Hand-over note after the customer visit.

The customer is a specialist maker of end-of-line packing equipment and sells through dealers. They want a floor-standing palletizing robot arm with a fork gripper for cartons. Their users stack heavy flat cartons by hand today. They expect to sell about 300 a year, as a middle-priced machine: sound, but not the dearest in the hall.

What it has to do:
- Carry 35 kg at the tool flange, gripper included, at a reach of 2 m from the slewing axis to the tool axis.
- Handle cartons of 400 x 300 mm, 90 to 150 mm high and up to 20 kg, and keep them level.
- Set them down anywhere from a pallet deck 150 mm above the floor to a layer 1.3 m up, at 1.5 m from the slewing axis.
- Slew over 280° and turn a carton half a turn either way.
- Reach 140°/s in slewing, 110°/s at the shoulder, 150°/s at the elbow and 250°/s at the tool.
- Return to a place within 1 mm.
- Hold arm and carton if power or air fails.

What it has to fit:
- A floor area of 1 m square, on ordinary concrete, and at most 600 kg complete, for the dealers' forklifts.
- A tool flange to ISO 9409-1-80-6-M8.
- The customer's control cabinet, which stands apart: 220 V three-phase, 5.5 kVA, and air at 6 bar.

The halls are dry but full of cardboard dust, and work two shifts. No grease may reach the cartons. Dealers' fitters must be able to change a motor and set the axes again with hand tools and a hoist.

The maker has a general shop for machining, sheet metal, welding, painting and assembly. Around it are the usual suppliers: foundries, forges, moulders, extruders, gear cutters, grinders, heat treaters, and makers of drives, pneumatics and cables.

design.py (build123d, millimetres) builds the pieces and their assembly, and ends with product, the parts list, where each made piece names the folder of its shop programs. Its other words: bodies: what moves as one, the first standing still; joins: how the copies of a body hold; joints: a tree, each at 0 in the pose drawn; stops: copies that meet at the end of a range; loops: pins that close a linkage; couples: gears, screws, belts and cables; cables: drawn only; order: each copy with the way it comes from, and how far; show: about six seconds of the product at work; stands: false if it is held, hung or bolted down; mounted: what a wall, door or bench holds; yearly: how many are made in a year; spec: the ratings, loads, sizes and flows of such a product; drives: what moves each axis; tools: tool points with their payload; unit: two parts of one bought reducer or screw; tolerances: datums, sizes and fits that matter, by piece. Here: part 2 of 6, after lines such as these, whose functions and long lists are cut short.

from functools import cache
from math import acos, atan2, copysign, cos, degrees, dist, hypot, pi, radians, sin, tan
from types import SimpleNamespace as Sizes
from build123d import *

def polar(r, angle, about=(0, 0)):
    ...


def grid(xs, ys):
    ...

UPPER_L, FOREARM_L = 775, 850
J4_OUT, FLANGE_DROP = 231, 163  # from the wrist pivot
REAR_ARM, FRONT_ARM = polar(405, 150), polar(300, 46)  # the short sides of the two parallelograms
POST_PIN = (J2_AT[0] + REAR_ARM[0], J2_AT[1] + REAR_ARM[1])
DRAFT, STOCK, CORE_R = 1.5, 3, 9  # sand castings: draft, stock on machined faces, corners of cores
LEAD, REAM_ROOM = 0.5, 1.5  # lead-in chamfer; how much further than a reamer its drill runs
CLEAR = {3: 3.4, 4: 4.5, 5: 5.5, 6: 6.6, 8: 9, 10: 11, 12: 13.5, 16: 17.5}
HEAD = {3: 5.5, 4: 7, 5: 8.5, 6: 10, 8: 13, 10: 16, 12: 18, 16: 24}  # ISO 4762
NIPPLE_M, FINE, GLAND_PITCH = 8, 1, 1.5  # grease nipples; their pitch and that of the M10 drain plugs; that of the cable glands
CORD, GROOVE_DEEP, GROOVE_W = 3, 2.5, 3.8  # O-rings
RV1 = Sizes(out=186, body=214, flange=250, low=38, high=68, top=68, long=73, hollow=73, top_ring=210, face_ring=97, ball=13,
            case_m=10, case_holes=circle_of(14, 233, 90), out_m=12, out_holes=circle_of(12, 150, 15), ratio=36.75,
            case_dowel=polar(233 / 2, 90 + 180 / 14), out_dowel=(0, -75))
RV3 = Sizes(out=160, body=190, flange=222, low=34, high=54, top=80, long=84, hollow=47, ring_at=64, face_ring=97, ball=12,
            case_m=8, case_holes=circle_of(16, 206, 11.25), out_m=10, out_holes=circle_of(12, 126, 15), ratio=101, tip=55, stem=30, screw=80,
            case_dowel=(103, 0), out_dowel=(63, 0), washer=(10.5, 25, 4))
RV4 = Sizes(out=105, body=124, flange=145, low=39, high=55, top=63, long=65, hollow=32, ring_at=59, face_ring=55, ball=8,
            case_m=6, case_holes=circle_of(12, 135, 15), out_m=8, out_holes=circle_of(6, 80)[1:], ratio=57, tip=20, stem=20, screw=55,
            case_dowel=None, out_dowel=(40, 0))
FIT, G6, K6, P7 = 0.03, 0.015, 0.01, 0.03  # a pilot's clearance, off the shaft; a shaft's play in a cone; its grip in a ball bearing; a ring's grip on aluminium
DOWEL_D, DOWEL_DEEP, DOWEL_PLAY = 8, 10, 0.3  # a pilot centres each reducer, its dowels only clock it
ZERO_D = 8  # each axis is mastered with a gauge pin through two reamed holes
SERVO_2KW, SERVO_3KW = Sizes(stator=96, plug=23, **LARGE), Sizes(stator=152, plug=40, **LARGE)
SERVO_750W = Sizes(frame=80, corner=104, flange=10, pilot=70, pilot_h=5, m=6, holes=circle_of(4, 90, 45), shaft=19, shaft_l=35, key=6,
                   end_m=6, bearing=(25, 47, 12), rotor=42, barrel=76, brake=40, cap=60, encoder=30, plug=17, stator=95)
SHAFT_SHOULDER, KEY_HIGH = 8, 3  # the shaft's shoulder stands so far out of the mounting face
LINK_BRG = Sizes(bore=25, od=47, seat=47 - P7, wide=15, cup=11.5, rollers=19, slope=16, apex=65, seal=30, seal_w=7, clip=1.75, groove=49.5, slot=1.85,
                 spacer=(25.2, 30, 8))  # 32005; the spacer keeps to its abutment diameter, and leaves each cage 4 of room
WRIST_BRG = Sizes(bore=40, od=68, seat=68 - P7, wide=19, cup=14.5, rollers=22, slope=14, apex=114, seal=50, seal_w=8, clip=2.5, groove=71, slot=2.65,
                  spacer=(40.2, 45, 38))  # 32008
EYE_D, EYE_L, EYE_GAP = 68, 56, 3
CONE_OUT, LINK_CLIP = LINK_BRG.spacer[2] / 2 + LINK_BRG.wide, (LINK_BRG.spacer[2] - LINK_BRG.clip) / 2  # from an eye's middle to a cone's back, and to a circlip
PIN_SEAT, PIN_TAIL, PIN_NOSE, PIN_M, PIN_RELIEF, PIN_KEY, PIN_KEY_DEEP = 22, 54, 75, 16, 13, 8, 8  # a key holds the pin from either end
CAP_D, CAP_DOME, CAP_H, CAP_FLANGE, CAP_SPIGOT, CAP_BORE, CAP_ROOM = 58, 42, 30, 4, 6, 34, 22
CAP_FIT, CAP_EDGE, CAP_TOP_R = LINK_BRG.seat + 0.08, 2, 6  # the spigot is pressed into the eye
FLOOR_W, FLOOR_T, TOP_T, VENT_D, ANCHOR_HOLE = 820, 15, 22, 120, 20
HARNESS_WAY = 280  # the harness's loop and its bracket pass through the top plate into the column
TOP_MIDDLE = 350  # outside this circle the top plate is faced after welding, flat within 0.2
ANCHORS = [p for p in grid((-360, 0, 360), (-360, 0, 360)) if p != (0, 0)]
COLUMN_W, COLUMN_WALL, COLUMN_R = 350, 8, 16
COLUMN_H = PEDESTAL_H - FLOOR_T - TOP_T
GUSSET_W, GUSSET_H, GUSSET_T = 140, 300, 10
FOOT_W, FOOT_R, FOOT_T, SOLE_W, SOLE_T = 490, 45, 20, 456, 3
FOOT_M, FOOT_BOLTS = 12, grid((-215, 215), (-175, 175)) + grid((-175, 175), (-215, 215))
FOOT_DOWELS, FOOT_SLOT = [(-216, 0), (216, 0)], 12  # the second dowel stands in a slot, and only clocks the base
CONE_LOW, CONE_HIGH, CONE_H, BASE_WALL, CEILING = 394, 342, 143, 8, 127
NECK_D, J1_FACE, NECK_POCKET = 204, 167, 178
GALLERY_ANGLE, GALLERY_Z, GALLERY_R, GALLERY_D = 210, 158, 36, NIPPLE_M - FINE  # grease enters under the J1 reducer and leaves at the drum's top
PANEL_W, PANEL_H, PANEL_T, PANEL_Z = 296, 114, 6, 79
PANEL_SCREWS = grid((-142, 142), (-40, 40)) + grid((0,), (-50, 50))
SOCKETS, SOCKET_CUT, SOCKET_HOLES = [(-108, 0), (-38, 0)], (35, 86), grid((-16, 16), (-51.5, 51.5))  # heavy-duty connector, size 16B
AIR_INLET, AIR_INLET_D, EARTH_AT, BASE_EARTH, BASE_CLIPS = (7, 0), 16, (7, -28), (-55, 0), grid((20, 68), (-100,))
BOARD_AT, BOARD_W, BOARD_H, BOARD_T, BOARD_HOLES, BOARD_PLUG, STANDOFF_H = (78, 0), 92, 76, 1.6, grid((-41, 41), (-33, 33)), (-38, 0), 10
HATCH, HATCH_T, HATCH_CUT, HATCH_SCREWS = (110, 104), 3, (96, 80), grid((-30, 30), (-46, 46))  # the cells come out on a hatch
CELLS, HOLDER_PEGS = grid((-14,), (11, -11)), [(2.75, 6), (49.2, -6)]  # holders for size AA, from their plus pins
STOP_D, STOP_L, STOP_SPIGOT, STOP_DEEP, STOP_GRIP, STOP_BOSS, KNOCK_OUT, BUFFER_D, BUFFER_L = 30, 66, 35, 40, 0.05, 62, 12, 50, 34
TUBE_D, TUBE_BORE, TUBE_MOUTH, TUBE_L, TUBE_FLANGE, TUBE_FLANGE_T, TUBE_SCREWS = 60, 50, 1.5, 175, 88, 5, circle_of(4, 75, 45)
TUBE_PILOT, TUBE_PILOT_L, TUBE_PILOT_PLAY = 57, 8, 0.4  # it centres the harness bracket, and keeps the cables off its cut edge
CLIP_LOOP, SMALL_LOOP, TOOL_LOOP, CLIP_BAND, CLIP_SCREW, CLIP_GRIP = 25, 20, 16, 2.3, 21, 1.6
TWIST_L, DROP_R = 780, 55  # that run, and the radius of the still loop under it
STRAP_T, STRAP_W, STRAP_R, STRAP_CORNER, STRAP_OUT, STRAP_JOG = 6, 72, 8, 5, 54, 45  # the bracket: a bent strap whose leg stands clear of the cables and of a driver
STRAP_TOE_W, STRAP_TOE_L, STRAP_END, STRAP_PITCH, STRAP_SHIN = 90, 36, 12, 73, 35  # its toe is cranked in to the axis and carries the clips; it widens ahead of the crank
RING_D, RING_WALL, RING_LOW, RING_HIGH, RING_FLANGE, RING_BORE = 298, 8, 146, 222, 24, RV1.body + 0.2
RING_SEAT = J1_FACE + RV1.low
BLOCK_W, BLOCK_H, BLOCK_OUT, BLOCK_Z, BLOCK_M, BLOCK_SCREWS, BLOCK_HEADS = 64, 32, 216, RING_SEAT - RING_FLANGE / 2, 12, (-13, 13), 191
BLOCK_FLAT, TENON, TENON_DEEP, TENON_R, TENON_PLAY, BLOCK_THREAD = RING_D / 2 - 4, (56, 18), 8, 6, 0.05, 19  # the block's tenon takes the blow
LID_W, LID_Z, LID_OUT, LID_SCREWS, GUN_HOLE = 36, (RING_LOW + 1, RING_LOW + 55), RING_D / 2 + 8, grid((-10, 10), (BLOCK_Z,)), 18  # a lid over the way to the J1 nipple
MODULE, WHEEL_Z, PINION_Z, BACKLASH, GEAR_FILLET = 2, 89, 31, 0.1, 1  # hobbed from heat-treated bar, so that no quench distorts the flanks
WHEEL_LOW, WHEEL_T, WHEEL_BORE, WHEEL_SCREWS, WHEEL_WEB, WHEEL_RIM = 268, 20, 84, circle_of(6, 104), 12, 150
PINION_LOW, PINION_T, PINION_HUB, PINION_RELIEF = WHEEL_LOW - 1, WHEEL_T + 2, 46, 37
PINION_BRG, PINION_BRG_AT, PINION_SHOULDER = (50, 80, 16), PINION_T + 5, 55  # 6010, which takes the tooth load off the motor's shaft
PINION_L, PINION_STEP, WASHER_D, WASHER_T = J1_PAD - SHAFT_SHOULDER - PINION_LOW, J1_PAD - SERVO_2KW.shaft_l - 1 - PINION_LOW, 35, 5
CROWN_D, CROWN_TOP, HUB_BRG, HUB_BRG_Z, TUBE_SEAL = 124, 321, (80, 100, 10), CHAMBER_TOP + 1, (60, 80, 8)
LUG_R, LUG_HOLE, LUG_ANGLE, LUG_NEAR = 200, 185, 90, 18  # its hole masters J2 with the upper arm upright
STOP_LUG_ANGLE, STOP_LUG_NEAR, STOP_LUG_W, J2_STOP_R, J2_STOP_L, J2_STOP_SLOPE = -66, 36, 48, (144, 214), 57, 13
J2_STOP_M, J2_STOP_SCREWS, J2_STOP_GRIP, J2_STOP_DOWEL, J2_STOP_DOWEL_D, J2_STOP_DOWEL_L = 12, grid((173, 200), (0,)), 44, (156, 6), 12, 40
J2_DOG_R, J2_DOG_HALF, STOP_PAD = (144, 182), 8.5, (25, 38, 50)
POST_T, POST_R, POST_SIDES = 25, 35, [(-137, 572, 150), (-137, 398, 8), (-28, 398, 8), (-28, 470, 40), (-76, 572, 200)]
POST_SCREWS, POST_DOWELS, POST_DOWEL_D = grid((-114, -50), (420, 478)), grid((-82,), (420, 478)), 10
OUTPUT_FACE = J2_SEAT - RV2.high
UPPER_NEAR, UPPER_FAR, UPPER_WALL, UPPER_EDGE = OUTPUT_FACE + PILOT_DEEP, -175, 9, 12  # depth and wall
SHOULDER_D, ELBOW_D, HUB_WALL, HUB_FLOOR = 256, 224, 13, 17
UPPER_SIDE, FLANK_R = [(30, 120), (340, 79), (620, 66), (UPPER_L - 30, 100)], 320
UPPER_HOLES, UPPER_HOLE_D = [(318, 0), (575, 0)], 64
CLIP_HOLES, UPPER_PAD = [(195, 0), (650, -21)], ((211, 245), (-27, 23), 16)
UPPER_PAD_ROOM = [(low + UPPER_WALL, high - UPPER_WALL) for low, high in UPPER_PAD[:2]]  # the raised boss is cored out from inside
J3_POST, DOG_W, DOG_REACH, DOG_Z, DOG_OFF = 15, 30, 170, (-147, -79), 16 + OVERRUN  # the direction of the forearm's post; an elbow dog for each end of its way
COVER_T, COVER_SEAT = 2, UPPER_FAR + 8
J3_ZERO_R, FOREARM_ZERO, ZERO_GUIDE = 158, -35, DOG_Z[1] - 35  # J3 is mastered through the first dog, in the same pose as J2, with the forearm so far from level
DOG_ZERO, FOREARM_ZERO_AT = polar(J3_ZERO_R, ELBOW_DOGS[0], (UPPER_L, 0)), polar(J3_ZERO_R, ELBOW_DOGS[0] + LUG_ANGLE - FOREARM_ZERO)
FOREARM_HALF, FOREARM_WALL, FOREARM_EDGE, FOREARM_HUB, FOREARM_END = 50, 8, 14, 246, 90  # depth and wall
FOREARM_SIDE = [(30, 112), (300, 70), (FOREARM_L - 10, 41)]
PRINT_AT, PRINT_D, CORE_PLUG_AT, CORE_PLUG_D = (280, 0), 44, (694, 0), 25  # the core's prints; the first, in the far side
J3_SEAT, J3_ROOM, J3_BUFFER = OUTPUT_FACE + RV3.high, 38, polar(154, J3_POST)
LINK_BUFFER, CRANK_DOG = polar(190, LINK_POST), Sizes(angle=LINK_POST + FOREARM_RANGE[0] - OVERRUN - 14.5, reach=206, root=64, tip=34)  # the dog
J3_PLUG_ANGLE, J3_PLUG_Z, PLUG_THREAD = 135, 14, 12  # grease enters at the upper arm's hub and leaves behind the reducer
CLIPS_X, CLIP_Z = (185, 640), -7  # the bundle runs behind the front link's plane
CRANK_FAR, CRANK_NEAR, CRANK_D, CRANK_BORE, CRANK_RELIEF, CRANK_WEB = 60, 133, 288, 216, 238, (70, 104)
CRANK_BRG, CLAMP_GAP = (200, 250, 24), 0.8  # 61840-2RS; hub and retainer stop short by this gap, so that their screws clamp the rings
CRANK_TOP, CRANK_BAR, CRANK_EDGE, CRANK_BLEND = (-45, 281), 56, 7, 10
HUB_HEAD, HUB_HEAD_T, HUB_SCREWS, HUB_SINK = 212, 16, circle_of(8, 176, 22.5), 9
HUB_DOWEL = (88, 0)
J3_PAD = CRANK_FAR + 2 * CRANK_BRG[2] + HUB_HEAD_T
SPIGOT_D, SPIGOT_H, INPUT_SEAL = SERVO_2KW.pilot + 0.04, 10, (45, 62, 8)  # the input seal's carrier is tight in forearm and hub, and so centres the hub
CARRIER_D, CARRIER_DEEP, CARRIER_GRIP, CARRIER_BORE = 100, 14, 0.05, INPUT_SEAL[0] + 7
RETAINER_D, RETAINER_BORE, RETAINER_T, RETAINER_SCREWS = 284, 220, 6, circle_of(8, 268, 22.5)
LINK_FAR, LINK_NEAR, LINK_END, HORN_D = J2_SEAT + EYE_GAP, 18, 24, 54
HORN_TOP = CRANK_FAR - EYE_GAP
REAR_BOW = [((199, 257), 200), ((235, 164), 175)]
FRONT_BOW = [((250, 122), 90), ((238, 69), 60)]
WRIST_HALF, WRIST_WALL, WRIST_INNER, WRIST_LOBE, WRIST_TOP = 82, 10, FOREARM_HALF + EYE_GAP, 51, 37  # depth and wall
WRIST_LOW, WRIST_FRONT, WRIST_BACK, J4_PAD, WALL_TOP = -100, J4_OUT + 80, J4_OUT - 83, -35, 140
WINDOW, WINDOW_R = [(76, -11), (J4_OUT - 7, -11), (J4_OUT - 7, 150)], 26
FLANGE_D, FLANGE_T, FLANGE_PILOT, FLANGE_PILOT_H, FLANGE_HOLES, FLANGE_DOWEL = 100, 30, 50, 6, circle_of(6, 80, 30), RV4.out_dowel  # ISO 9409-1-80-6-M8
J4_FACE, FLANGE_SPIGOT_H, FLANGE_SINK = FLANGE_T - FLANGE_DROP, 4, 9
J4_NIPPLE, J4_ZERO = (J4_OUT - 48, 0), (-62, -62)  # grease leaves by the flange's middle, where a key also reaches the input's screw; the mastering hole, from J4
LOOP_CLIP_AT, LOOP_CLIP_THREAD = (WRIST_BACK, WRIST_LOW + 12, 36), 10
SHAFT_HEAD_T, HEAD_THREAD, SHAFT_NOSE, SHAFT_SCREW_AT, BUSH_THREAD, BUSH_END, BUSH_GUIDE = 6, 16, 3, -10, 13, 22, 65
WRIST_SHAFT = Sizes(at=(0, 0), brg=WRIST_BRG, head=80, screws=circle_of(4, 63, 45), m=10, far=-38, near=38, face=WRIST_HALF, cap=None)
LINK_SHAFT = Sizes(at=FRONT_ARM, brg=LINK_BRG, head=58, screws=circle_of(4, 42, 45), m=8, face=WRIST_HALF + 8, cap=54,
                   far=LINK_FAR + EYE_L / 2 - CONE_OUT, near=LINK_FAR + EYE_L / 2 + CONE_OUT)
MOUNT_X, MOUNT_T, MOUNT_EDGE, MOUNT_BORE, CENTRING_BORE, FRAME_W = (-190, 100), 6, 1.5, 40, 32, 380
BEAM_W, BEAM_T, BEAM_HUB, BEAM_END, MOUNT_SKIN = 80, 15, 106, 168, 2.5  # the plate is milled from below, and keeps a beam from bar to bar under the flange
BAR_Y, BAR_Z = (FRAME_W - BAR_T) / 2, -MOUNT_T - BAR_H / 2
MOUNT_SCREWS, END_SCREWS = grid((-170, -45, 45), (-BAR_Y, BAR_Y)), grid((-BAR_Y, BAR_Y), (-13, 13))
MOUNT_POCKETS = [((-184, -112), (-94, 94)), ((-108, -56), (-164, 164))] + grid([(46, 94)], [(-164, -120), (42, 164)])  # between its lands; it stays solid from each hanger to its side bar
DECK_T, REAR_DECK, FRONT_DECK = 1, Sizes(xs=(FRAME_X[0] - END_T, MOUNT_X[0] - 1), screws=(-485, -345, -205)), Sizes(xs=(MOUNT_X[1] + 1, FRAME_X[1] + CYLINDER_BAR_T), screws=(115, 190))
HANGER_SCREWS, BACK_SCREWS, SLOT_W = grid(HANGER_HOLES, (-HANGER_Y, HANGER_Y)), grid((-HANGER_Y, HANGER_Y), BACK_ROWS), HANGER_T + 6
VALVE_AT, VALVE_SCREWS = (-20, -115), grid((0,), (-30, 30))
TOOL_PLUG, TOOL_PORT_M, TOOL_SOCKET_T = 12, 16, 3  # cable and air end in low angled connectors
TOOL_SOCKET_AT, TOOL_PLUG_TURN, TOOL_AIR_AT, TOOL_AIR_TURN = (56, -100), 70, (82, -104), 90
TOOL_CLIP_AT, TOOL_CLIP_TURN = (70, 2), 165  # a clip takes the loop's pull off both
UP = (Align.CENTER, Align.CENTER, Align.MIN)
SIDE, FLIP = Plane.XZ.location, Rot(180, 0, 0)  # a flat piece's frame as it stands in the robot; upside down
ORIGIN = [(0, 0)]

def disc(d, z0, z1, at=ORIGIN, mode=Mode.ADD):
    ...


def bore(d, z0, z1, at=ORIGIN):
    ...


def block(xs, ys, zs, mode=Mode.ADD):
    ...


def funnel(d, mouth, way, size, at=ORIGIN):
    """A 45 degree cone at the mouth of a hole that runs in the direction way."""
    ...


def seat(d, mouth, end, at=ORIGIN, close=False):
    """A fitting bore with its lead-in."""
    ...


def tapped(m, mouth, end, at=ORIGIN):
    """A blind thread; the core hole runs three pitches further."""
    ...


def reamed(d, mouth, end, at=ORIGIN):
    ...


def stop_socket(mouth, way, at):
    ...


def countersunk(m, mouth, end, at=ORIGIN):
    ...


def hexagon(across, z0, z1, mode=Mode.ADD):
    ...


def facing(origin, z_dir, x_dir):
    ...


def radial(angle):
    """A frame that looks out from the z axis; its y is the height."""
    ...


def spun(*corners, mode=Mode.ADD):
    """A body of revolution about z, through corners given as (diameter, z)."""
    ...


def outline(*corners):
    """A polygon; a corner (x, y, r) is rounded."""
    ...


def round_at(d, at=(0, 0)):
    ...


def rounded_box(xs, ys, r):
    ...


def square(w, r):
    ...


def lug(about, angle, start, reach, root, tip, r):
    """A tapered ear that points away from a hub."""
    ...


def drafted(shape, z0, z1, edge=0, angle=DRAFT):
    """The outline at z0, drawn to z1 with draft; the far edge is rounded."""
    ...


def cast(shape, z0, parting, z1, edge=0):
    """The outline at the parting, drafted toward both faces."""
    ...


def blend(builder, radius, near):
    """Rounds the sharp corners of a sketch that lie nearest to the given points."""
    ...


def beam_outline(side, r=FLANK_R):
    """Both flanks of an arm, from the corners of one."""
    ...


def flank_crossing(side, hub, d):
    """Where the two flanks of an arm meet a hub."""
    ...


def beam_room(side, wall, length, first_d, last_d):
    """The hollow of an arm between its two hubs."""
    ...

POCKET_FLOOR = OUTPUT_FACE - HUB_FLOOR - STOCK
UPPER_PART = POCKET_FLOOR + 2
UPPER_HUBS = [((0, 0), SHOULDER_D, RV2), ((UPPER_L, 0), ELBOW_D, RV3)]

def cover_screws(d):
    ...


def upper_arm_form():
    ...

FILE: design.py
@cache
def upper_arm_core():
    room = beam_room(UPPER_SIDE, UPPER_WALL, UPPER_L, SHOULDER_D - 8, ELBOW_D - 8)
    with BuildPart() as core:
        add(cast(room, UPPER_FAR + UPPER_WALL, UPPER_PART, UPPER_NEAR - UPPER_WALL, 6))
        add(drafted(rounded_box(*UPPER_PAD_ROOM, 7), UPPER_NEAR - UPPER_WALL, UPPER_NEAR + UPPER_PAD[2] - UPPER_WALL, 3, 5))
        fillet(core.edges(Select.LAST).group_by(Axis.Z)[0], 6)
        disc(UPPER_HOLE_D, UPPER_FAR - 30, UPPER_NEAR + 30, UPPER_HOLES)
    return core.part


def make_upper_arm():
    with BuildPart() as arm:
        add(upper_arm_form())
        add(upper_arm_core(), mode=Mode.SUBTRACT)
        bore(5, UPPER_FAR, UPPER_FAR + UPPER_WALL + 1, CLIP_HOLES)
        bore(ZERO_D, UPPER_NEAR, UPPER_NEAR - UPPER_WALL - 1, [(LUG_HOLE, 0)])
        bore(ZERO_D, *DOG_Z, [DOG_ZERO])
        bore(CLEAR[ZERO_D], DOG_Z[0], ZERO_GUIDE, [DOG_ZERO])
        for hub, d, rv in UPPER_HUBS:
            with Locations(hub):
                seat(rv.out, UPPER_NEAR, OUTPUT_FACE)
                bore(CLEAR[rv.out_m], OUTPUT_FACE, OUTPUT_FACE - HUB_FLOOR, rv.out_holes)
                bore(rv.washer[1] + 2, OUTPUT_FACE - HUB_FLOOR, POCKET_FLOOR - 1, rv.out_holes)
                reamed(DOWEL_D, OUTPUT_FACE, OUTPUT_FACE - DOWEL_DEEP, [rv.out_dowel])
                bore(NIPPLE_M, OUTPUT_FACE, POCKET_FLOOR)
                bore(d - 2 * HUB_WALL + 2, COVER_SEAT, UPPER_FAR)
                tapped(5, COVER_SEAT, COVER_SEAT + 12, cover_screws(d))
    return arm.part


def clip_seat(x):
    """The place of a cable clip on the forearm's drafted top."""
    (x0, y0), (x1, y1) = FOREARM_SIDE[:2] if x < FOREARM_SIDE[1][0] else FOREARM_SIDE[1:]
    slope = degrees(atan2(y1 - y0, x1 - x0))
    return Pos(x, y0 + (x - x0) * tan(radians(slope))) * Rot(0, 0, slope) * Rot(-DRAFT, 0, 0) * facing((0, 0, CLIP_Z), (0, 1, 0), (0, 0, 1))


@cache
def forearm_form():
    with BuildSketch() as side:
        add([beam_outline(FOREARM_SIDE), round_at(FOREARM_HUB), round_at(FOREARM_END, (FOREARM_L, 0))])
        blend(side, 150, flank_crossing(FOREARM_SIDE, 0, FOREARM_HUB))
        blend(side, 60, flank_crossing(FOREARM_SIDE, FOREARM_L, FOREARM_END))
    with BuildPart() as form:
        add(cast(side.sketch, -FOREARM_HALF, 0, FOREARM_HALF, FOREARM_EDGE))
        add(cast(round_at(FOREARM_END - 4, (FOREARM_L, 0)), -FOREARM_HALF - 2, 0, FOREARM_HALF + 2))
        add(drafted(round_at(HUB_HEAD + 2), FOREARM_HALF - 5, CRANK_FAR + STOCK))
    return form.part


@cache
def forearm_cores():
    room = beam_room(FOREARM_SIDE, FOREARM_WALL, FOREARM_L, FOREARM_HUB - 10, FOREARM_END + 6)
    with BuildPart() as beam:
        add(cast(room, FOREARM_WALL - FOREARM_HALF, 0, FOREARM_HALF - FOREARM_WALL, 7))
        boss = lug((0, 0), J3_POST, 100, hypot(*J3_BUFFER) + STOP_BOSS / 2, STOP_BOSS, STOP_BOSS, STOP_BOSS / 2 - 1)  # the stop post's
        extrude(Pos(0, 0, -FOREARM_HALF) * boss, STOP_DEEP + 8, mode=Mode.SUBTRACT)
        bore(STOP_BOSS - 4, -FOREARM_HALF, FOREARM_HALF, [LINK_BUFFER])  # a pillar from wall to wall, for the linkage's post
        disc(PRINT_D, -FOREARM_HALF - 50, 0, [PRINT_AT])
        disc(CORE_PLUG_D - 3, -FOREARM_HALF - 30, FOREARM_HALF + 30, [CORE_PLUG_AT])
    with BuildPart() as hub:
        spun((0, -FOREARM_HALF - 30), (RV3.flange - 4, -FOREARM_HALF - 30), (RV3.flange - 4, J3_SEAT - STOCK), (RV3.body - 2 * STOCK, J3_SEAT - STOCK),
             (RV3.body - 2 * STOCK, 10), (RV3.out - 4, J3_ROOM - 4), (RV3.out - 16, J3_ROOM), (CARRIER_BORE, J3_ROOM), (CARRIER_BORE, CRANK_FAR + 40), (0, CRANK_FAR + 40))
    with BuildPart() as eye:
        disc(WRIST_BRG.od - 2 * STOCK, -FOREARM_HALF - 30, FOREARM_HALF + 30, [(FOREARM_L, 0)])
    return beam.part, hub.part, eye.part


def clip_groove(brg, z, at):
    bore(brg.groove, z - brg.slot / 2, z + brg.slot / 2, [at])


WRIST_CLIP = WRIST_SHAFT.near - WRIST_BRG.wide - WRIST_BRG.clip / 2
J3_PLUG = radial(J3_PLUG_ANGLE) * Pos(0, J3_PLUG_Z, FOREARM_HUB / 2 - 0.5)


def make_forearm():
    with BuildPart() as arm:
        add(forearm_form())
        add(forearm_cores(), mode=Mode.SUBTRACT)
        bore(RV3.flange + 4, -FOREARM_HALF, J3_SEAT)  # J3 reducer
        seat(RV3.body, J3_SEAT, J3_SEAT + RV3.top - RV3.high + 2, close=True)
        tapped(RV3.case_m, J3_SEAT, J3_SEAT + 22, RV3.case_holes)
        reamed(DOWEL_D, J3_SEAT, J3_SEAT + DOWEL_DEEP, [RV3.case_dowel])
        stop_socket(-FOREARM_HALF, 1, J3_BUFFER)
        bore(ZERO_D, -FOREARM_HALF, FOREARM_WALL + 1 - FOREARM_HALF, [FOREARM_ZERO_AT])
        stop_socket(FOREARM_HALF, -1, LINK_BUFFER)
        bore(KNOCK_OUT, -FOREARM_HALF, 0, [LINK_BUFFER])
        with Locations(J3_PLUG):
            bore(10, 1, -PLUG_THREAD)
            bore(10 - FINE, 0, (RV3.out - FOREARM_HUB) / 2)
        bore(FOREARM_HUB, CRANK_FAR, CRANK_FAR + 10)  # the crank bearings' seat
        seat(CARRIER_D, CRANK_FAR, J3_ROOM)
        tapped(8, CRANK_FAR, CRANK_FAR - 20, HUB_SCREWS)
        reamed(DOWEL_D, CRANK_FAR, CRANK_FAR - DOWEL_DEEP, [HUB_DOWEL])
        bore(CORE_PLUG_D, -FOREARM_HALF, FOREARM_HALF, [CORE_PLUG_AT])
        end = (FOREARM_L, 0)  # wrist pivot
        bore(FOREARM_END + 4, FOREARM_HALF, FOREARM_HALF + 5, [end])
        bore(FOREARM_END + 4, -FOREARM_HALF, -FOREARM_HALF - 5, [end])
        seat(WRIST_BRG.seat, FOREARM_HALF, 0, [end])
        seat(WRIST_BRG.seat, -FOREARM_HALF, 0, [end])
        for way in (1, -1):
            clip_groove(WRIST_BRG, way * WRIST_CLIP, end)
        for x in CLIPS_X:
            with Locations(clip_seat(x)):
                bore(5, 1, -FOREARM_WALL - 3)
    return arm.part


CRANK_PART = sum(CRANK_WEB) / 2
CRANK_EYES = [REAR_ARM, FRONT_ARM]


@cache
def bell_crank_form():
    r, ring = EYE_D / 2 - 1, CRANK_D / 2 - 5
    ends = [polar(r, 112, REAR_ARM), polar(r, 70, FRONT_ARM), polar(r, -20, FRONT_ARM), polar(r, 230, REAR_ARM)]
    with BuildSketch() as web:
        with BuildLine():
            ThreePointArc(ends[0], CRANK_TOP, ends[1])
            Polyline(ends[1], ends[2], polar(ring, -12), polar(ring, 196), (-190, 64), ends[3], ends[0])
        make_face()
        blend(web, 170, [(-190, 64)])
        blend(web, 12, [*ends, polar(ring, -12), polar(ring, 196)])
        with BuildSketch(mode=Mode.SUBTRACT) as window:
            with BuildLine():
                ThreePointArc((-272, 200), (CRANK_TOP[0], CRANK_TOP[1] - CRANK_BAR), (176, 200))
                Polyline((176, 200), (112, 66), (-112, 62), (-272, 200))
            make_face()
            add(round_at(2 * ring), mode=Mode.SUBTRACT)
            blend(window, 28, [(-272, 200)])
            blend(window, 42, [(176, 200)])
            blend(window, 22, [(-118, 70), (116, 76)])
    with BuildPart() as form:
        add(cast(web.sketch, CRANK_WEB[0], CRANK_PART, CRANK_WEB[1], CRANK_EDGE))
        with BuildPart():  # the web's face blends into the ring and the eyes
            for at, d in ((ORIGIN[0], CRANK_D - 2), *[(eye, EYE_D) for eye in CRANK_EYES]):
                disc(d + 2 * CRANK_BLEND - 4, CRANK_WEB[1], CRANK_WEB[1] + CRANK_BLEND, [at])
                with Locations((*at, CRANK_WEB[1] + CRANK_BLEND - 0.3)):
                    Torus(d / 2 + CRANK_BLEND, CRANK_BLEND, mode=Mode.SUBTRACT)
            extrude(form.faces().sort_by(Axis.Z)[-1], CRANK_BLEND, mode=Mode.INTERSECT)
        add(drafted(round_at(CRANK_D), CRANK_PART, CRANK_NEAR, 4))
        add(drafted(round_at(CRANK_D), CRANK_PART, CRANK_FAR - STOCK))
        add(cast(lug((0, 0), CRANK_DOG.angle, ring - 4, CRANK_DOG.reach, CRANK_DOG.root, CRANK_DOG.tip, 8), CRANK_WEB[0], CRANK_PART, CRANK_WEB[1], 3))
        for at in CRANK_EYES:
            add(cast(round_at(EYE_D + 2, at), CRANK_FAR - STOCK, CRANK_PART, CRANK_FAR + EYE_L + STOCK, 2))
        spun((0, CRANK_FAR - STOCK), (CRANK_BRG[1] - 2 * STOCK, CRANK_FAR - STOCK), (CRANK_BRG[1] - 2 * STOCK - 2, CRANK_PART), (CRANK_BORE - 2 * STOCK - 3, CRANK_PART),
             (CRANK_BORE - 2 * STOCK, CRANK_NEAR), (0, CRANK_NEAR), mode=Mode.SUBTRACT)
    return form.part


def link_eye(far, at):
    """The bore of a pair of link bearings, with the grooves of their circlips."""
    bore(LINK_BRG.seat, far - STOCK, far + EYE_L, [at])
    funnel(LINK_BRG.seat, far + EYE_L, -1, LEAD, [at])
    for side in (1, -1):
        clip_groove(LINK_BRG, far + EYE_L / 2 + side * LINK_CLIP, at)
    bore(EYE_D + 8, far + EYE_L, far + EYE_L + 10, [at])


def make_bell_crank():
    with BuildPart() as crank:
        add(bell_crank_form())
        block((-500, 500), (-500, 500), (CRANK_FAR - 10, CRANK_FAR), Mode.SUBTRACT)
        bore(CRANK_D + 6, CRANK_FAR, CRANK_FAR + CLAMP_GAP)
        seat(CRANK_BRG[1], CRANK_FAR + CLAMP_GAP, CRANK_FAR + 2 * CRANK_BRG[2])
        bore(CRANK_RELIEF, CRANK_FAR, CRANK_FAR + 2 * CRANK_BRG[2] + 1.5)
        bore(CRANK_BORE, CRANK_FAR, CRANK_NEAR)
        tapped(6, CRANK_FAR, CRANK_FAR + 17, RETAINER_SCREWS)
        for at in CRANK_EYES:
            link_eye(CRANK_FAR, at)
            funnel(LINK_BRG.seat, CRANK_FAR, 1, LEAD, [at])
    return crank.part


LINK_PART = (LINK_FAR + LINK_NEAR) / 2


@cache
def link_form(length, eye_first, outer, inner):
    """A bowed bar with a bearing eye at one end and a horn for a pin at the other."""
    (out_at, out_r), (in_at, in_r) = outer, inner
    rise, fall = (degrees(atan2((out_at[1] + in_at[1]) / 2, (out_at[0] + in_at[0]) / 2 - x)) for x in (0, length))
    bar = outline(polar(LINK_END, rise + 90), (*out_at, out_r), polar(LINK_END, fall - 90, (length, 0)), polar(LINK_END, fall + 90, (length, 0)), (*in_at, in_r), polar(LINK_END, rise - 90))
    eye, horn = ((0, 0), (length, 0))[::1 if eye_first else -1]
    with BuildPart() as form:
        add(cast(bar, LINK_FAR, LINK_PART, LINK_NEAR, 6))
        add(cast(round_at(EYE_D + 2, eye), LINK_FAR, LINK_PART, LINK_FAR + EYE_L + STOCK, 2))
        add(cast(round_at(HORN_D + 2, horn), LINK_FAR, LINK_PART, HORN_TOP + STOCK, 2))
    return form.part


REAR_LINK, FRONT_LINK = (UPPER_L, True, *REAR_BOW), (FOREARM_L, False, *FRONT_BOW)


def link(length, eye_first, outer, inner):
    eye, horn = ((0, 0), (length, 0))[::1 if eye_first else -1]
    with BuildPart() as bar:
        add(link_form(length, eye_first, outer, inner))
        link_eye(LINK_FAR, eye)
        bore(HORN_D + 8, HORN_TOP, HORN_TOP + 10, [horn])
        seat(LINK_BRG.bore, HORN_TOP, HORN_TOP - PIN_SEAT - 2, [horn])
        bore(PIN_M, HORN_TOP, LINK_FAR, [horn])
    return bar.part


def make_rear_link():
    return link(*REAR_LINK)


def make_front_link():
    return link(*FRONT_LINK)


UPRIGHT = SIDE.inverse()  # the robot's own directions, in a flat piece's frame
LOOP_CLIP_SEAT = facing(LOOP_CLIP_AT, (-1, 0, 0), (0, 1, 0))


@cache
def wrist_form():
    with BuildSketch() as side:
        add(outline(polar(WRIST_LOBE - 1, 245), (92, WRIST_LOW, 50), (WRIST_FRONT, WRIST_LOW, 17), (WRIST_FRONT, 130, 260), polar(WRIST_TOP - 1, 28, FRONT_ARM),
                    polar(WRIST_TOP - 1, 150, FRONT_ARM), (28, 41)))
        add([round_at(2 * WRIST_LOBE), round_at(2 * WRIST_TOP, FRONT_ARM)])
        blend(side, 20, [(29, 42)])
        blend(side, 40, [polar(WRIST_LOBE, 255), polar(WRIST_TOP, 14, FRONT_ARM), polar(WRIST_TOP, 158, FRONT_ARM)])
    with BuildPart() as form:
        add(cast(side.sketch, -WRIST_HALF, 0, WRIST_HALF, 8))
    return form.part

@cache
def wrist_cores():
    inner = WRIST_HALF - WRIST_WALL
    with BuildPart() as room:
        with BuildSketch(Plane.XY.offset(-inner)):  # between the cheeks, open to the back and the top
            wall = WRIST_FRONT - WRIST_WALL
            add(outline((-90, WRIST_LOW - 40), (WRIST_BACK, WRIST_LOW - 40), (WRIST_BACK, J4_PAD + STOCK, 8), (wall, J4_PAD + STOCK, 8), (wall, 60, 200), (wall - 15, WALL_TOP),
                        (wall + 40, WALL_TOP), (wall + 40, FRONT_ARM[1] + 80), (-90, FRONT_ARM[1] + 80)))
        extrude(amount=2 * inner)
        for shaft, r in ((WRIST_SHAFT, WRIST_LOBE - 8), (LINK_SHAFT, WRIST_TOP - 6)):
            for way in (1, -1):
                add(drafted(round_at(2 * r, shaft.at), way * (inner + 1), way * WRIST_INNER, 2, 5), mode=Mode.SUBTRACT)
        with BuildSketch(Plane.XY.offset(-WRIST_HALF - 25)):
            add(outline(*[(x, y, WINDOW_R) for x, y in WINDOW]))
        extrude(amount=2 * WRIST_HALF + 50)
        with Locations(UPRIGHT * Pos(J4_OUT, 0)):  # the J4 reducer's room
            disc(RV4.body - 2 * STOCK, WRIST_LOW - 30, J4_FACE + RV4.long + 12)
            disc(RV4.flange - 4, WRIST_LOW - 30, J4_FACE + RV4.high - STOCK)
            disc(SERVO_750W.pilot - 2 * STOCK, WRIST_LOW, J4_PAD + 10)
    return room.part


def make_wrist_housing():
    with BuildPart() as wrist:
        add(wrist_form())
        add(wrist_cores(), mode=Mode.SUBTRACT)
        for shaft in (WRIST_SHAFT, LINK_SHAFT):
            with Locations(shaft.at):
                bore(shaft.head + 1, -WRIST_HALF, SHAFT_HEAD_T - WRIST_HALF)
                seat(shaft.brg.seal, SHAFT_HEAD_T - WRIST_HALF, 0)
                seat(shaft.brg.seal, BUSH_GUIDE, 0)
                bore(shaft.brg.seal + 2 * LEAD, BUSH_GUIDE, WRIST_HALF)
                tapped(6, SHAFT_HEAD_T - WRIST_HALF, SHAFT_HEAD_T + HEAD_THREAD - WRIST_HALF, shaft.screws)
        with Locations(UPRIGHT):
            bore(NIPPLE_M, J4_PAD + STOCK, J4_FACE + RV4.long, [J4_NIPPLE])
            with Locations((J4_OUT, 0)):
                bore(RV4.flange + 2, WRIST_LOW - 1, J4_FACE + RV4.high)
                seat(RV4.body, J4_FACE + RV4.high, J4_FACE + RV4.top + 2, close=True)
                tapped(RV4.case_m, J4_FACE + RV4.high, J4_FACE + RV4.high + 17, RV4.case_holes)
                reamed(ZERO_D, WRIST_LOW - 1, WRIST_LOW + 12, [J4_ZERO])
                bore(SERVO_750W.corner + 8, J4_PAD, J4_PAD + 10)
                seat(SERVO_750W.pilot, J4_PAD, J4_FACE + RV4.long)
                tapped(SERVO_750W.m, J4_PAD, J4_PAD - 13, SERVO_750W.holes)
        with Locations(LOOP_CLIP_SEAT):
            tapped(5, 0, -LOOP_CLIP_THREAD)
    return wrist.part


def j1_ring_form():
    """The ring with stock all round; it is turned all over."""
    inner, parting = RING_D - 2 * RING_WALL - 2 * STOCK, RING_SEAT - RING_FLANGE / 2
    low, high = RING_LOW - STOCK, RING_HIGH + STOCK
    with BuildPart() as form:
        with BuildSketch(Plane.XZ):
            add(outline((RING_D / 2 + 2, low), (RING_D / 2 + 3.5, parting), (RING_D / 2 + 2, high), (inner / 2 + 1, high), (inner / 2, RING_SEAT + STOCK, 3),
                        (RING_BORE / 2 - 2, RING_SEAT + STOCK), (RING_BORE / 2 - 3, parting), (RING_BORE / 2 - 2, RING_SEAT - RING_FLANGE - STOCK),
                        (inner / 2 - 0.5, RING_SEAT - RING_FLANGE - STOCK, 3), (inner / 2 + 1, low)))
        revolve(axis=Axis.Z)
    return form.part


BLOCK_FACE = facing((0, 0, BLOCK_Z), (1, 0, 0), (0, 1, 0))
BLOCK_HOLES_AT = grid(BLOCK_SCREWS, (0,))


def tenon_outline(play=0):
    return rounded_box(*[(play - size / 2, size / 2 - play) for size in TENON], TENON_R)


def make_j1_ring():
    inner, low = RING_D - 2 * RING_WALL, RING_SEAT - RING_FLANGE
    with BuildPart() as ring:
        spun((RING_D, RING_LOW), (RING_D, RING_HIGH), (inner, RING_HIGH), (inner, RING_SEAT), (RING_BORE, RING_SEAT), (RING_BORE, low), (inner, low), (inner, RING_LOW))
        bore(CLEAR[RV1.case_m], low, RING_SEAT, RV1.case_holes)
        bore(DOWEL_D + DOWEL_PLAY, low, RING_SEAT, [RV1.case_dowel])
        with Locations(BLOCK_FACE):
            block((-BLOCK_W, BLOCK_W), (-BLOCK_H / 2 - 0.5, BLOCK_H / 2 + 0.5), (BLOCK_FLAT, RING_D), Mode.SUBTRACT)
            tapped(BLOCK_M, BLOCK_FLAT, BLOCK_FLAT - TENON_DEEP - BLOCK_THREAD, BLOCK_HOLES_AT)
        extrude(BLOCK_FACE * Pos(0, 0, BLOCK_FLAT) * tenon_outline(), -TENON_DEEP, mode=Mode.SUBTRACT)
        with Locations(radial(GALLERY_ANGLE)):
            bore(GUN_HOLE, inner / 2 - 2, RING_D, [(0, GALLERY_Z)])
            tapped(5, RING_D / 2, RING_D / 2 - 11, LID_SCREWS)
        with Locations(radial(90)):
            bore(ZERO_D, inner / 2 - 2, RING_D, [(0, GALLERY_Z)])
    return ring.part


# ---- Pedestal
def make_floor_plate():
    with BuildPart() as plate:
        extrude(square(FLOOR_W, 20), FLOOR_T)
        bore(ANCHOR_HOLE, 0, FLOOR_T, ANCHORS)
        bore(VENT_D, 0, FLOOR_T)
    return plate.part


def make_column():
    with BuildPart() as column:
        extrude(square(COLUMN_W, COLUMN_R), COLUMN_H)
        extrude(square(COLUMN_W - 2 * COLUMN_WALL, COLUMN_R - COLUMN_WALL), COLUMN_H, mode=Mode.SUBTRACT)
    return column.part


def make_gusset():
    with BuildPart() as gusset:  # its inner corner clears the column's weld
        extrude(outline((12, 0), (GUSSET_W, 0), (GUSSET_W, 20), (20, GUSSET_H), (0, GUSSET_H), (0, 12)), GUSSET_T)
    return gusset.part


def make_top_plate():
    with BuildPart() as plate:
        extrude(square(FOOT_W, FOOT_R), TOP_T)
        disc(TOP_MIDDLE, TOP_T, TOP_T + STOCK)
        bore(HARNESS_WAY, 0, TOP_T + STOCK)
        bore(CLEAR[FOOT_M], 0, TOP_T, FOOT_BOLTS)
        bore(DOWEL_D, 0, TOP_T, FOOT_DOWELS)
    return plate.part


# ---- Base and J1
def shifted(points, centres):
    return [(x + cx, y + cy) for cx, cy in centres for x, y in points]


def make_connector_plate():
    with BuildPart() as plate:
        with BuildSketch():
            RectangleRounded(PANEL_W, PANEL_H, 5)
            with Locations(*SOCKETS):
                RectangleRounded(*SOCKET_CUT, 2, mode=Mode.SUBTRACT)
            with Locations(BOARD_AT):
                RectangleRounded(*HATCH_CUT, 2, mode=Mode.SUBTRACT)
        extrude(amount=PANEL_T)
        bore(CLEAR[5], 0, PANEL_T, PANEL_SCREWS)
        bore(4, 0, PANEL_T, shifted(SOCKET_HOLES, SOCKETS) + shifted(HATCH_SCREWS, [BOARD_AT]))
        bore(AIR_INLET_D + 0.5, 0, PANEL_T, [AIR_INLET])
        bore(5, 0, PANEL_T, [EARTH_AT])
    return plate.part


def make_battery_hatch():
    with BuildPart() as hatch:
        with BuildSketch():
            RectangleRounded(*HATCH, 5)
        extrude(amount=HATCH_T)
        bore(CLEAR[4], 0, HATCH_T, HATCH_SCREWS)
        bore(CLEAR[3], 0, HATCH_T, BOARD_HOLES)
    return hatch.part


def make_battery_board():
    with BuildPart() as board:
        Box(BOARD_W, BOARD_H, BOARD_T, align=UP)
        bore(3.2, 0, BOARD_T, BOARD_HOLES)
        bore(2.6, 0, BOARD_T, shifted(HOLDER_PEGS, CELLS))
    return board.part


TUBE_RING_AT, TUBE_FOOT = (J1_FACE - CONE_H) / 2, -TUBE_FLANGE_T - TUBE_PILOT_L


def tube_profile():
    return [(TUBE_FLANGE, -TUBE_FLANGE_T), (TUBE_FLANGE, 0), (TUBE_D - FIT, 0), (TUBE_D - FIT, TUBE_L - 3), (TUBE_D - 2.5, TUBE_L)]


def tube_pilot():
    return [(TUBE_PILOT - 2 * LEAD, TUBE_FOOT), (TUBE_PILOT, TUBE_FOOT + LEAD), (TUBE_PILOT, -TUBE_FLANGE_T)]


def make_cable_tube():
    with BuildPart() as tube:
        spun((0, TUBE_FOOT), *tube_pilot(), *tube_profile(), (0, TUBE_L))
        bore(TUBE_BORE, TUBE_FOOT, TUBE_L)
        funnel(TUBE_BORE, TUBE_FOOT, 1, TUBE_MOUTH)
        funnel(TUBE_BORE, TUBE_L, -1, TUBE_MOUTH)
        ring_groove(TUBE_D, TUBE_RING_AT)
        bore(CLEAR[5], -TUBE_FLANGE_T, 0, TUBE_SCREWS)
    return tube.part


TWIST_TOP, STRAP_SEAT = CROWN_TOP - 14, CONE_H - TUBE_FLANGE_T
STRAP_L, STRAP_IN = STRAP_SEAT - TWIST_TOP + TWIST_L + STRAP_END, CLIP_LOOP / 2 + CLIP_BAND
STRAP_ANKLE = STRAP_L - STRAP_TOE_L
STRAP_KNEE = STRAP_ANKLE - (STRAP_OUT - STRAP_IN) / tan(radians(STRAP_JOG))
STRAP_CLIPS = [facing((STRAP_IN, side * STRAP_PITCH / 2, STRAP_L - STRAP_END), (-1, 0, 0), (0, side, 0)) for side in (1, -1)]


def strap_outline(start, flare, end, *corner):
    """The strap's width along x; from the flare on it is as wide as its toe."""
    edge = [(start, STRAP_W / 2, *corner), (flare - STRAP_TOE_W + STRAP_W, STRAP_W / 2), (flare, STRAP_TOE_W / 2), (end, STRAP_TOE_W / 2, STRAP_CORNER)]
    return outline(*edge, *[(x, -y, *r) for x, y, *r in reversed(edge)])


def make_harness_bracket():
    """z = 0 on the cable tube's flange; z points down J1."""
    t, inside, outside, mitre = STRAP_T, STRAP_R, STRAP_R + STRAP_T, STRAP_T * tan(radians(STRAP_JOG / 2))
    with BuildPart() as bracket:
        with BuildSketch(Plane.XZ):
            add(outline((-STRAP_W / 2, 0), (STRAP_OUT + t, 0, outside), (STRAP_OUT + t, STRAP_KNEE + mitre, outside), (STRAP_IN + t, STRAP_ANKLE + mitre, inside), (STRAP_IN + t, STRAP_L),
                        (STRAP_IN, STRAP_L), (STRAP_IN, STRAP_ANKLE, outside), (STRAP_OUT, STRAP_KNEE, inside), (STRAP_OUT, t, inside), (-STRAP_W / 2, t)))
        extrude(amount=STRAP_TOE_W, both=True)
        with BuildSketch(Plane.ZY):
            add(strap_outline(0, STRAP_KNEE - STRAP_SHIN, STRAP_L))
        extrude(amount=STRAP_W, both=True, mode=Mode.INTERSECT)
        fillet(bracket.edges().filter_by(Axis.Z).group_by(Axis.X)[0], STRAP_CORNER)
        bore(TUBE_PILOT + TUBE_PILOT_PLAY, 0, t)
        bore(CLEAR[5], 0, t, TUBE_SCREWS)
        with Locations(*STRAP_CLIPS):
            bore(5, 0, -t)
    return bracket.part


def ring_groove(d, z, deep=GROOVE_DEEP, wide=GROOVE_W):
    spun((d + 1, z - wide / 2), (d + 1, z + wide / 2), (d - 2 * deep, z + wide / 2), (d - 2 * deep, z - wide / 2), mode=Mode.SUBTRACT)


def gear_outline(teeth, pressure=20):
    """Involute teeth, the first on +x."""
    pitch = MODULE * teeth / 2
    base, root, tip = pitch * cos(radians(pressure)), pitch - 1.25 * MODULE, pitch + MODULE
    involute = lambda r: degrees(tan(acos(base / r)) - acos(base / r))
    half = lambda r: degrees((pi * MODULE / 2 - BACKLASH) / (2 * pitch)) + involute(pitch) - involute(max(r, base))
    foot, step = root + 0.2 * MODULE, 360 / teeth
    round_off = degrees(0.15 * MODULE / root)
    with BuildLine() as tooth:
        for side in (1, -1):
            ThreePointArc(*[polar(r, side * half(r)) for r in (foot, (foot + tip) / 2, tip)])
            Line(polar(foot, side * half(foot)), polar(root, side * (half(foot) + round_off)))
        Line(polar(tip, -half(tip)), polar(tip, half(tip)))
        Line(polar(root, half(foot) + round_off), polar(root, step - half(foot) - round_off))
    with BuildSketch() as gear:
        add(Face(Wire([Rot(0, 0, k * step) * edge for k in range(teeth) for edge in tooth.edges()])))
    return gear.sketch


def make_centre_wheel():
    with BuildPart() as wheel:
        extrude(gear_outline(WHEEL_Z), WHEEL_T)
        bore(WHEEL_RIM, WHEEL_WEB, WHEEL_T)
        fillet(wheel.edges(Select.LAST).sort_by(Axis.Z)[0], GEAR_FILLET)
        seat(WHEEL_BORE, 0, WHEEL_WEB)
        bore(CLEAR[6], 0, WHEEL_WEB, WHEEL_SCREWS)
    return wheel.part


def keyway_reach(servo):
    return servo.shaft / 2 + KEY_HIGH + 0.3


def keyway(servo, z0, z1):
    block((0, keyway_reach(servo)), (-servo.key / 2, servo.key / 2), (z0, z1), Mode.SUBTRACT)


def pinion_profile():
    """Shoulder, the bearing's journal and hub, over the teeth."""
    journal, end = PINION_BRG[0] + K6, PINION_BRG_AT + PINION_BRG[2]
    return [(PINION_SHOULDER, PINION_T), (PINION_SHOULDER, PINION_BRG_AT), (journal, PINION_BRG_AT), (journal, end), (PINION_HUB, end + 2), (PINION_HUB, PINION_L)]


def make_pinion():
    with BuildPart() as pinion:
        extrude(gear_outline(PINION_Z), PINION_T)
        spun((0, PINION_T), *pinion_profile(), (0, PINION_L))
        bore(PINION_RELIEF, 0, PINION_STEP)
        seat(SERVO_2KW.shaft, PINION_L, PINION_STEP)
        keyway(SERVO_2KW, PINION_STEP, PINION_L)
    return pinion.part


def make_pinion_washer():
    with BuildPart() as washer:
        disc(WASHER_D, 0, WASHER_T)
        bore(CLEAR[SERVO_2KW.end_m], 0, WASHER_T)
    return washer.part


def make_stop_block():
    with BuildPart() as stop:  # z points away from J1
        block((-BLOCK_W / 2, BLOCK_W / 2), (-BLOCK_H / 2, BLOCK_H / 2), (BLOCK_FLAT, BLOCK_OUT))
        extrude(Pos(0, 0, BLOCK_FLAT) * tenon_outline(TENON_PLAY), LEAD - TENON_DEEP)
        bore(CLEAR[BLOCK_M], 0, BLOCK_OUT, BLOCK_HOLES_AT)
        bore(HEAD[BLOCK_M] + 2, BLOCK_HEADS, BLOCK_OUT, BLOCK_HOLES_AT)
    return stop.part


def make_nipple_lid():
    with BuildPart() as lid:
        extrude(Pos(0, 0, LID_Z[0]) * rounded_box((RING_D / 2 - 10, LID_OUT), (-LID_W / 2, LID_W / 2), 2), LID_Z[1] - LID_Z[0])
        bore(RING_D, *LID_Z)
        with Locations(radial(0)):
            countersunk(5, LID_OUT, 0, LID_SCREWS)
    return lid.part


def stop_post_profile():
    spigot, shank = STOP_SPIGOT + STOP_GRIP, STOP_D - 0.1
    return [(spigot - 2, -STOP_DEEP), (spigot, 2 - STOP_DEEP), (spigot, 0), (shank, 4), (shank, STOP_L - 1), (shank - 2, STOP_L)]


def make_stop_post():
    with BuildPart() as post:
        spun((0, -STOP_DEEP), *stop_post_profile(), (0, STOP_L))
    return post.part


def make_j2_stop():
    """In a runaway its hardened dowel takes the shear, and the inner screw 65 kN."""
    slope = radians(J2_STOP_SLOPE)
    back = [(x, STOP_PAD[0] / cos(slope) - x * tan(slope)) for x in J2_STOP_R]
    with BuildPart() as stop:
        extrude(outline(*back, *grid(J2_STOP_R[::-1], (STOP_LUG_W / 2,))), -J2_STOP_L)
        bore(CLEAR[J2_STOP_M], 0, -J2_STOP_L, J2_STOP_SCREWS)
        bore(HEAD[J2_STOP_M] + 2, -J2_STOP_GRIP, -J2_STOP_L, J2_STOP_SCREWS)
        reamed(J2_STOP_DOWEL_D, 0, -J2_STOP_DOWEL_L / 2 - LEAD, [J2_STOP_DOWEL])
    return stop.part


def make_stop_pad():
    with BuildPart() as pad:  # its back is at x = 0
        Box(*STOP_PAD, align=(Align.MIN, Align.CENTER, Align.MIN))
    return pad.part


def tangent_from(point, centre, r, way):
    """Where a line from a point touches a circle."""
    return polar(r, degrees(atan2(point[1] - centre[1], point[0] - centre[0]) + way * acos(r / dist(point, centre))), centre)


def ear(centre, r, before, after):
    """The corners that lead an outline round a hole, clockwise, from one neighbour to the next."""
    ends = tangent_from(before[:2], centre, r, -1), tangent_from(after[:2], centre, r, 1)
    first, last = (degrees(atan2(y - centre[1], x - centre[0])) for x, y in ends)
    sweep_angle = (first - last) % 360
    reach = r / cos(radians(sweep_angle / 4))
    return [(*polar(reach, first - k * sweep_angle / 4, centre), r - 0.1) for k in (1, 3)]


def make_post():
    with BuildPart() as post:
        extrude(outline(*POST_SIDES, *ear(POST_PIN, POST_R, POST_SIDES[0], POST_SIDES[-1])[::-1]), POST_T)
        bore(CLEAR[12], 0, POST_T, POST_SCREWS)
        bore(POST_DOWEL_D, 0, POST_T, POST_DOWELS)
        seat(LINK_BRG.bore, POST_T, 0, [POST_PIN])
    return post.part


# ---- Arm
def hub_cover(d):
    with BuildPart() as cover:
        disc(d - 2 * HUB_WALL, 0, COVER_T)
        bore(CLEAR[5], 0, COVER_T, cover_screws(d))
    return cover.part


def make_shoulder_cover():
    return hub_cover(SHOULDER_D)


def make_elbow_cover():
    return hub_cover(ELBOW_D)


HUB_L = J3_PAD - CRANK_FAR


def hub_profile():
    journal, neck = CRANK_BRG[0] + P7, HUB_L - HUB_HEAD_T
    return [(journal - 2, CLAMP_GAP), (journal, CLAMP_GAP + 1), (journal, neck), (HUB_HEAD, neck), (HUB_HEAD, HUB_L - 1), (HUB_HEAD - 2, HUB_L)]


def make_crank_hub():
    with BuildPart() as hub:
        spun((0, CLAMP_GAP), *hub_profile(), (0, HUB_L))
        bore(SERVO_2KW.pilot, 0, HUB_L)
        funnel(SERVO_2KW.pilot, CLAMP_GAP, 1, LEAD)
        funnel(SERVO_2KW.pilot, HUB_L, -1, LEAD)
        bore(DOWEL_D + DOWEL_PLAY, 0, DOWEL_DEEP + 2, [HUB_DOWEL])
        bore(CLEAR[8], 0, HUB_L, HUB_SCREWS)
        bore(HEAD[8] + 2, HUB_L - HUB_SINK, HUB_L, HUB_SCREWS)
        tapped(SERVO_2KW.m, HUB_L, HUB_L - 22, SERVO_2KW.holes)
    return hub.part


def carrier_profile():
    d = CARRIER_D + CARRIER_GRIP
    return [(d - 2, -CARRIER_DEEP), (d, 2 - CARRIER_DEEP), (d, 0), (SPIGOT_D, 0), (SPIGOT_D, SPIGOT_H - 2), (SPIGOT_D - 2, SPIGOT_H)]


def make_seal_carrier():
    with BuildPart() as carrier:
        spun((CARRIER_BORE, -CARRIER_DEEP), *carrier_profile(), (CARRIER_BORE, SPIGOT_H))
        seat(INPUT_SEAL[1], SPIGOT_H, SPIGOT_H - INPUT_SEAL[2] - 1)
    return carrier.part


def make_bearing_retainer():
    with BuildPart() as ring:
        disc(RETAINER_D, 0, RETAINER_T)
        bore(RETAINER_BORE, 0, RETAINER_T)
        countersunk(6, RETAINER_T, 0, RETAINER_SCREWS)
    return ring.part


PIN_MIDDLE = EYE_GAP + EYE_L / 2


def link_pin_profile():
    """Thread, seat in the horn, the seal's collar, seat of the two cones, thread."""
    d, g6, collar, end = LINK_BRG.bore - 0.01, LINK_BRG.bore - G6, PIN_MIDDLE - CONE_OUT, PIN_MIDDLE + CONE_OUT - 1
    return [(PIN_M - 3, -PIN_TAIL), (PIN_M, 1.5 - PIN_TAIL), (PIN_M, -PIN_SEAT - 5.5), (PIN_RELIEF, -PIN_SEAT - 4), (PIN_RELIEF, -PIN_SEAT), (d - 1, -PIN_SEAT), (d, LEAD - PIN_SEAT), (d, 0),
            (LINK_BRG.seal, 0), (LINK_BRG.seal, collar - 1.5), (LINK_BRG.seal - 1, collar), (g6, collar), (g6, end - LEAD), (g6 - 1, end),
            (PIN_RELIEF, end), (PIN_RELIEF, end + 3.5), (PIN_M, end + 5), (PIN_M, PIN_NOSE - 1.5), (PIN_M - 3, PIN_NOSE)]


def make_link_pin():
    with BuildPart() as pin:
        spun((0, -PIN_TAIL), *link_pin_profile(), (0, PIN_NOSE))
        for end, inward in ((PIN_NOSE, -1), (-PIN_TAIL, 1)):
            bore(PIN_KEY, end, end + inward * (PIN_KEY_DEEP + 3))
            hexagon(PIN_KEY, end, end + inward * PIN_KEY_DEEP, Mode.SUBTRACT)
    return pin.part


def cone_spacer(brg):
    inner, outer, long = brg.spacer
    with BuildPart() as spacer:
        disc(outer, 0, long)
        bore(inner, 0, long)
    return spacer.part


def make_link_spacer():
    return cone_spacer(LINK_BRG)


def make_wrist_spacer():
    return cone_spacer(WRIST_BRG)


def make_pivot_cap():
    with BuildPart() as cap:
        with BuildSketch(Plane.XZ):
            add(outline((CAP_BORE / 2, -CAP_SPIGOT), (CAP_FIT / 2 - LEAD, -CAP_SPIGOT), (CAP_FIT / 2, LEAD - CAP_SPIGOT), (CAP_FIT / 2, 0), (CAP_D / 2, 0), (CAP_D / 2, CAP_FLANGE, CAP_EDGE),
                        (CAP_DOME / 2, CAP_FLANGE, CAP_EDGE), (CAP_DOME / 2, CAP_H, CAP_TOP_R), (0, CAP_H), (0, CAP_ROOM), (CAP_BORE / 2, CAP_ROOM)))
        revolve(axis=Axis.Z)
    return cap.part


# ---- Wrist
SHAFT_END = WRIST_HALF - BUSH_END - 1


def shaft_profile(shaft):
    """Head, journal for the far cheek and the seal, seat of the cones and the bush."""
    head, journal, d = SHAFT_HEAD_T - WRIST_HALF, shaft.brg.seal - 0.02, shaft.brg.bore - G6
    return [(shaft.head - 1, -WRIST_HALF), (shaft.head, LEAD - WRIST_HALF), (shaft.head, head), (journal, head), (journal, shaft.far - 1.5), (journal - 1, shaft.far),
            (d, shaft.far), (d, SHAFT_END - SHAFT_NOSE), (d - 2 * SHAFT_NOSE, SHAFT_END)]


def pivot_shaft(shaft):
    with BuildPart() as part:
        spun((0, -WRIST_HALF), *shaft_profile(shaft), (0, SHAFT_END))
        bore(CLEAR[shaft.m], SHAFT_SCREW_AT, SHAFT_END)
        bore(HEAD[shaft.m] + 1, -WRIST_HALF, SHAFT_SCREW_AT)
        countersunk(6, -WRIST_HALF, SHAFT_HEAD_T - WRIST_HALF, shaft.screws)
    return part.part


def bush_profile(shaft):
    d = shaft.brg.seal - 0.02
    if shaft.cap:  # it stands clear of the cheek
        return [(d - 1, shaft.near), (d, shaft.near + 1.5), (d, WRIST_HALF + 1), (shaft.cap, WRIST_HALF + 1), (shaft.cap, shaft.face - 3), (shaft.cap - 6, shaft.face)]
    return [(d - 1, shaft.near), (d, shaft.near + 1.5), (d, shaft.face - LEAD), (d - 1, shaft.face)]


def pivot_bush(shaft):
    """A cup over the shaft's end; a screw from the far side draws it against the cones."""
    with BuildPart() as bush:
        spun((0, shaft.near), *bush_profile(shaft), (0, shaft.face))
        seat(shaft.brg.bore, shaft.near, WRIST_HALF - BUSH_END)
        tapped(shaft.m, WRIST_HALF - BUSH_END, WRIST_HALF - BUSH_END + BUSH_THREAD)
    return bush.part


def make_wrist_shaft():
    return pivot_shaft(WRIST_SHAFT)


def make_wrist_bush():
    return pivot_bush(WRIST_SHAFT)


def make_link_shaft():
    return pivot_shaft(LINK_SHAFT)


def make_link_bush():
    return pivot_bush(LINK_SHAFT)


def flange_profile():
    spigot, top = RV4.hollow - FIT, FLANGE_T + FLANGE_SPIGOT_H
    return [(FLANGE_D - 2, 0), (FLANGE_D, 1), (FLANGE_D, FLANGE_T), (spigot, FLANGE_T), (spigot, top - LEAD), (spigot - 1, top)]


def make_tool_flange():
    with BuildPart() as flange:
        spun((0, 0), *flange_profile(), (0, FLANGE_T + FLANGE_SPIGOT_H))
        seat(FLANGE_PILOT, 0, FLANGE_PILOT_H)
        tapped(8, 0, 20, FLANGE_HOLES)
        bore(10, 0, FLANGE_PILOT_H + PLUG_THREAD)  # drain plug
        bore(10 - FINE, 0, FLANGE_T + FLANGE_SPIGOT_H)
        bore(DOWEL_D, 0, FLANGE_T, [FLANGE_DOWEL])
        bore(CLEAR[RV4.out_m], 0, FLANGE_T, RV4.out_holes)
        bore(HEAD[RV4.out_m] + 1, 0, FLANGE_SINK, RV4.out_holes)
    return flange.part


# ---- Gripper; flat pieces and bars have z = 0 on their underside, or on their far face where they stand on edge
def centring_profile():
    lower, upper, top = MOUNT_BORE - FIT, FLANGE_PILOT - FIT, FLANGE_PILOT_H - 0.3
    return [(lower - 1, 1 - MOUNT_T), (lower, 1.5 - MOUNT_T), (lower, 0), (upper, 0), (upper, top - 1), (upper - 2, top)]


def make_centring_plug():
    with BuildPart() as plug:
        profile = centring_profile()
        spun((CENTRING_BORE, profile[0][1]), *profile, (CENTRING_BORE, profile[-1][1]))
    return plug.part


def beam_plan():
    with BuildSketch() as beam:
        add([rounded_box((-BEAM_W / 2, BEAM_W / 2), (-BEAM_END, BEAM_END), 6), round_at(BEAM_HUB)])
        blend(beam, 100, grid((-BEAM_W / 2, BEAM_W / 2), (-BEAM_W / 2, BEAM_W / 2)))
    return beam.sketch


def mount_blank():
    with BuildPart() as blank:
        extrude(rounded_box(MOUNT_X, (-FRAME_W / 2, FRAME_W / 2), 4), BEAM_T)
    return blank.part


MOUNT_LAND = BEAM_T - MOUNT_T

def make_mounting_plate():
    with BuildPart() as plate:
        add(mount_blank())
        block(MOUNT_X, (-FRAME_W / 2, FRAME_W / 2), (0, MOUNT_LAND), Mode.SUBTRACT)
        extrude(beam_plan(), MOUNT_LAND)
        chamfer(plate.edges().group_by(Axis.Z)[-1], MOUNT_EDGE)
        pockets(Pos(0, 0, BEAM_T - MOUNT_SKIN), MOUNT_POCKETS, MOUNT_T - MOUNT_SKIN)
        seat(MOUNT_BORE, BEAM_T, 0)
        bore(DOWEL_D, 0, BEAM_T, [FLANGE_DOWEL])
        bore(ZERO_D, 0, BEAM_T, [J4_ZERO])
        countersunk(8, 0, BEAM_T, FLANGE_HOLES)
        countersunk(6, BEAM_T, 0, MOUNT_SCREWS)
        countersunk(5, BEAM_T, 0, HANGER_SCREWS)
        tapped(4, 0, 9, shifted(VALVE_SCREWS, [VALVE_AT]))
        bore(5, 0, BEAM_T, [TOOL_CLIP_AT])
        bore(TOOL_PORT_M, 0, BEAM_T, [TOOL_SOCKET_AT, TOOL_AIR_AT])
    return plate.part


def deck_screws(size):
    return grid(size.screws, (-BAR_Y, BAR_Y))


def deck(size):
    """A sheet that closes the frame's top, on which the slack of the lines lies."""
    with BuildPart() as sheet:
        extrude(rounded_box(size.xs, (-FRAME_W / 2, FRAME_W / 2), 2), DECK_T)
        bore(CLEAR[4], 0, DECK_T, deck_screws(size))
    return sheet.part


def make_rear_deck():
    return deck(REAR_DECK)


def make_front_deck():
    return deck(FRONT_DECK)
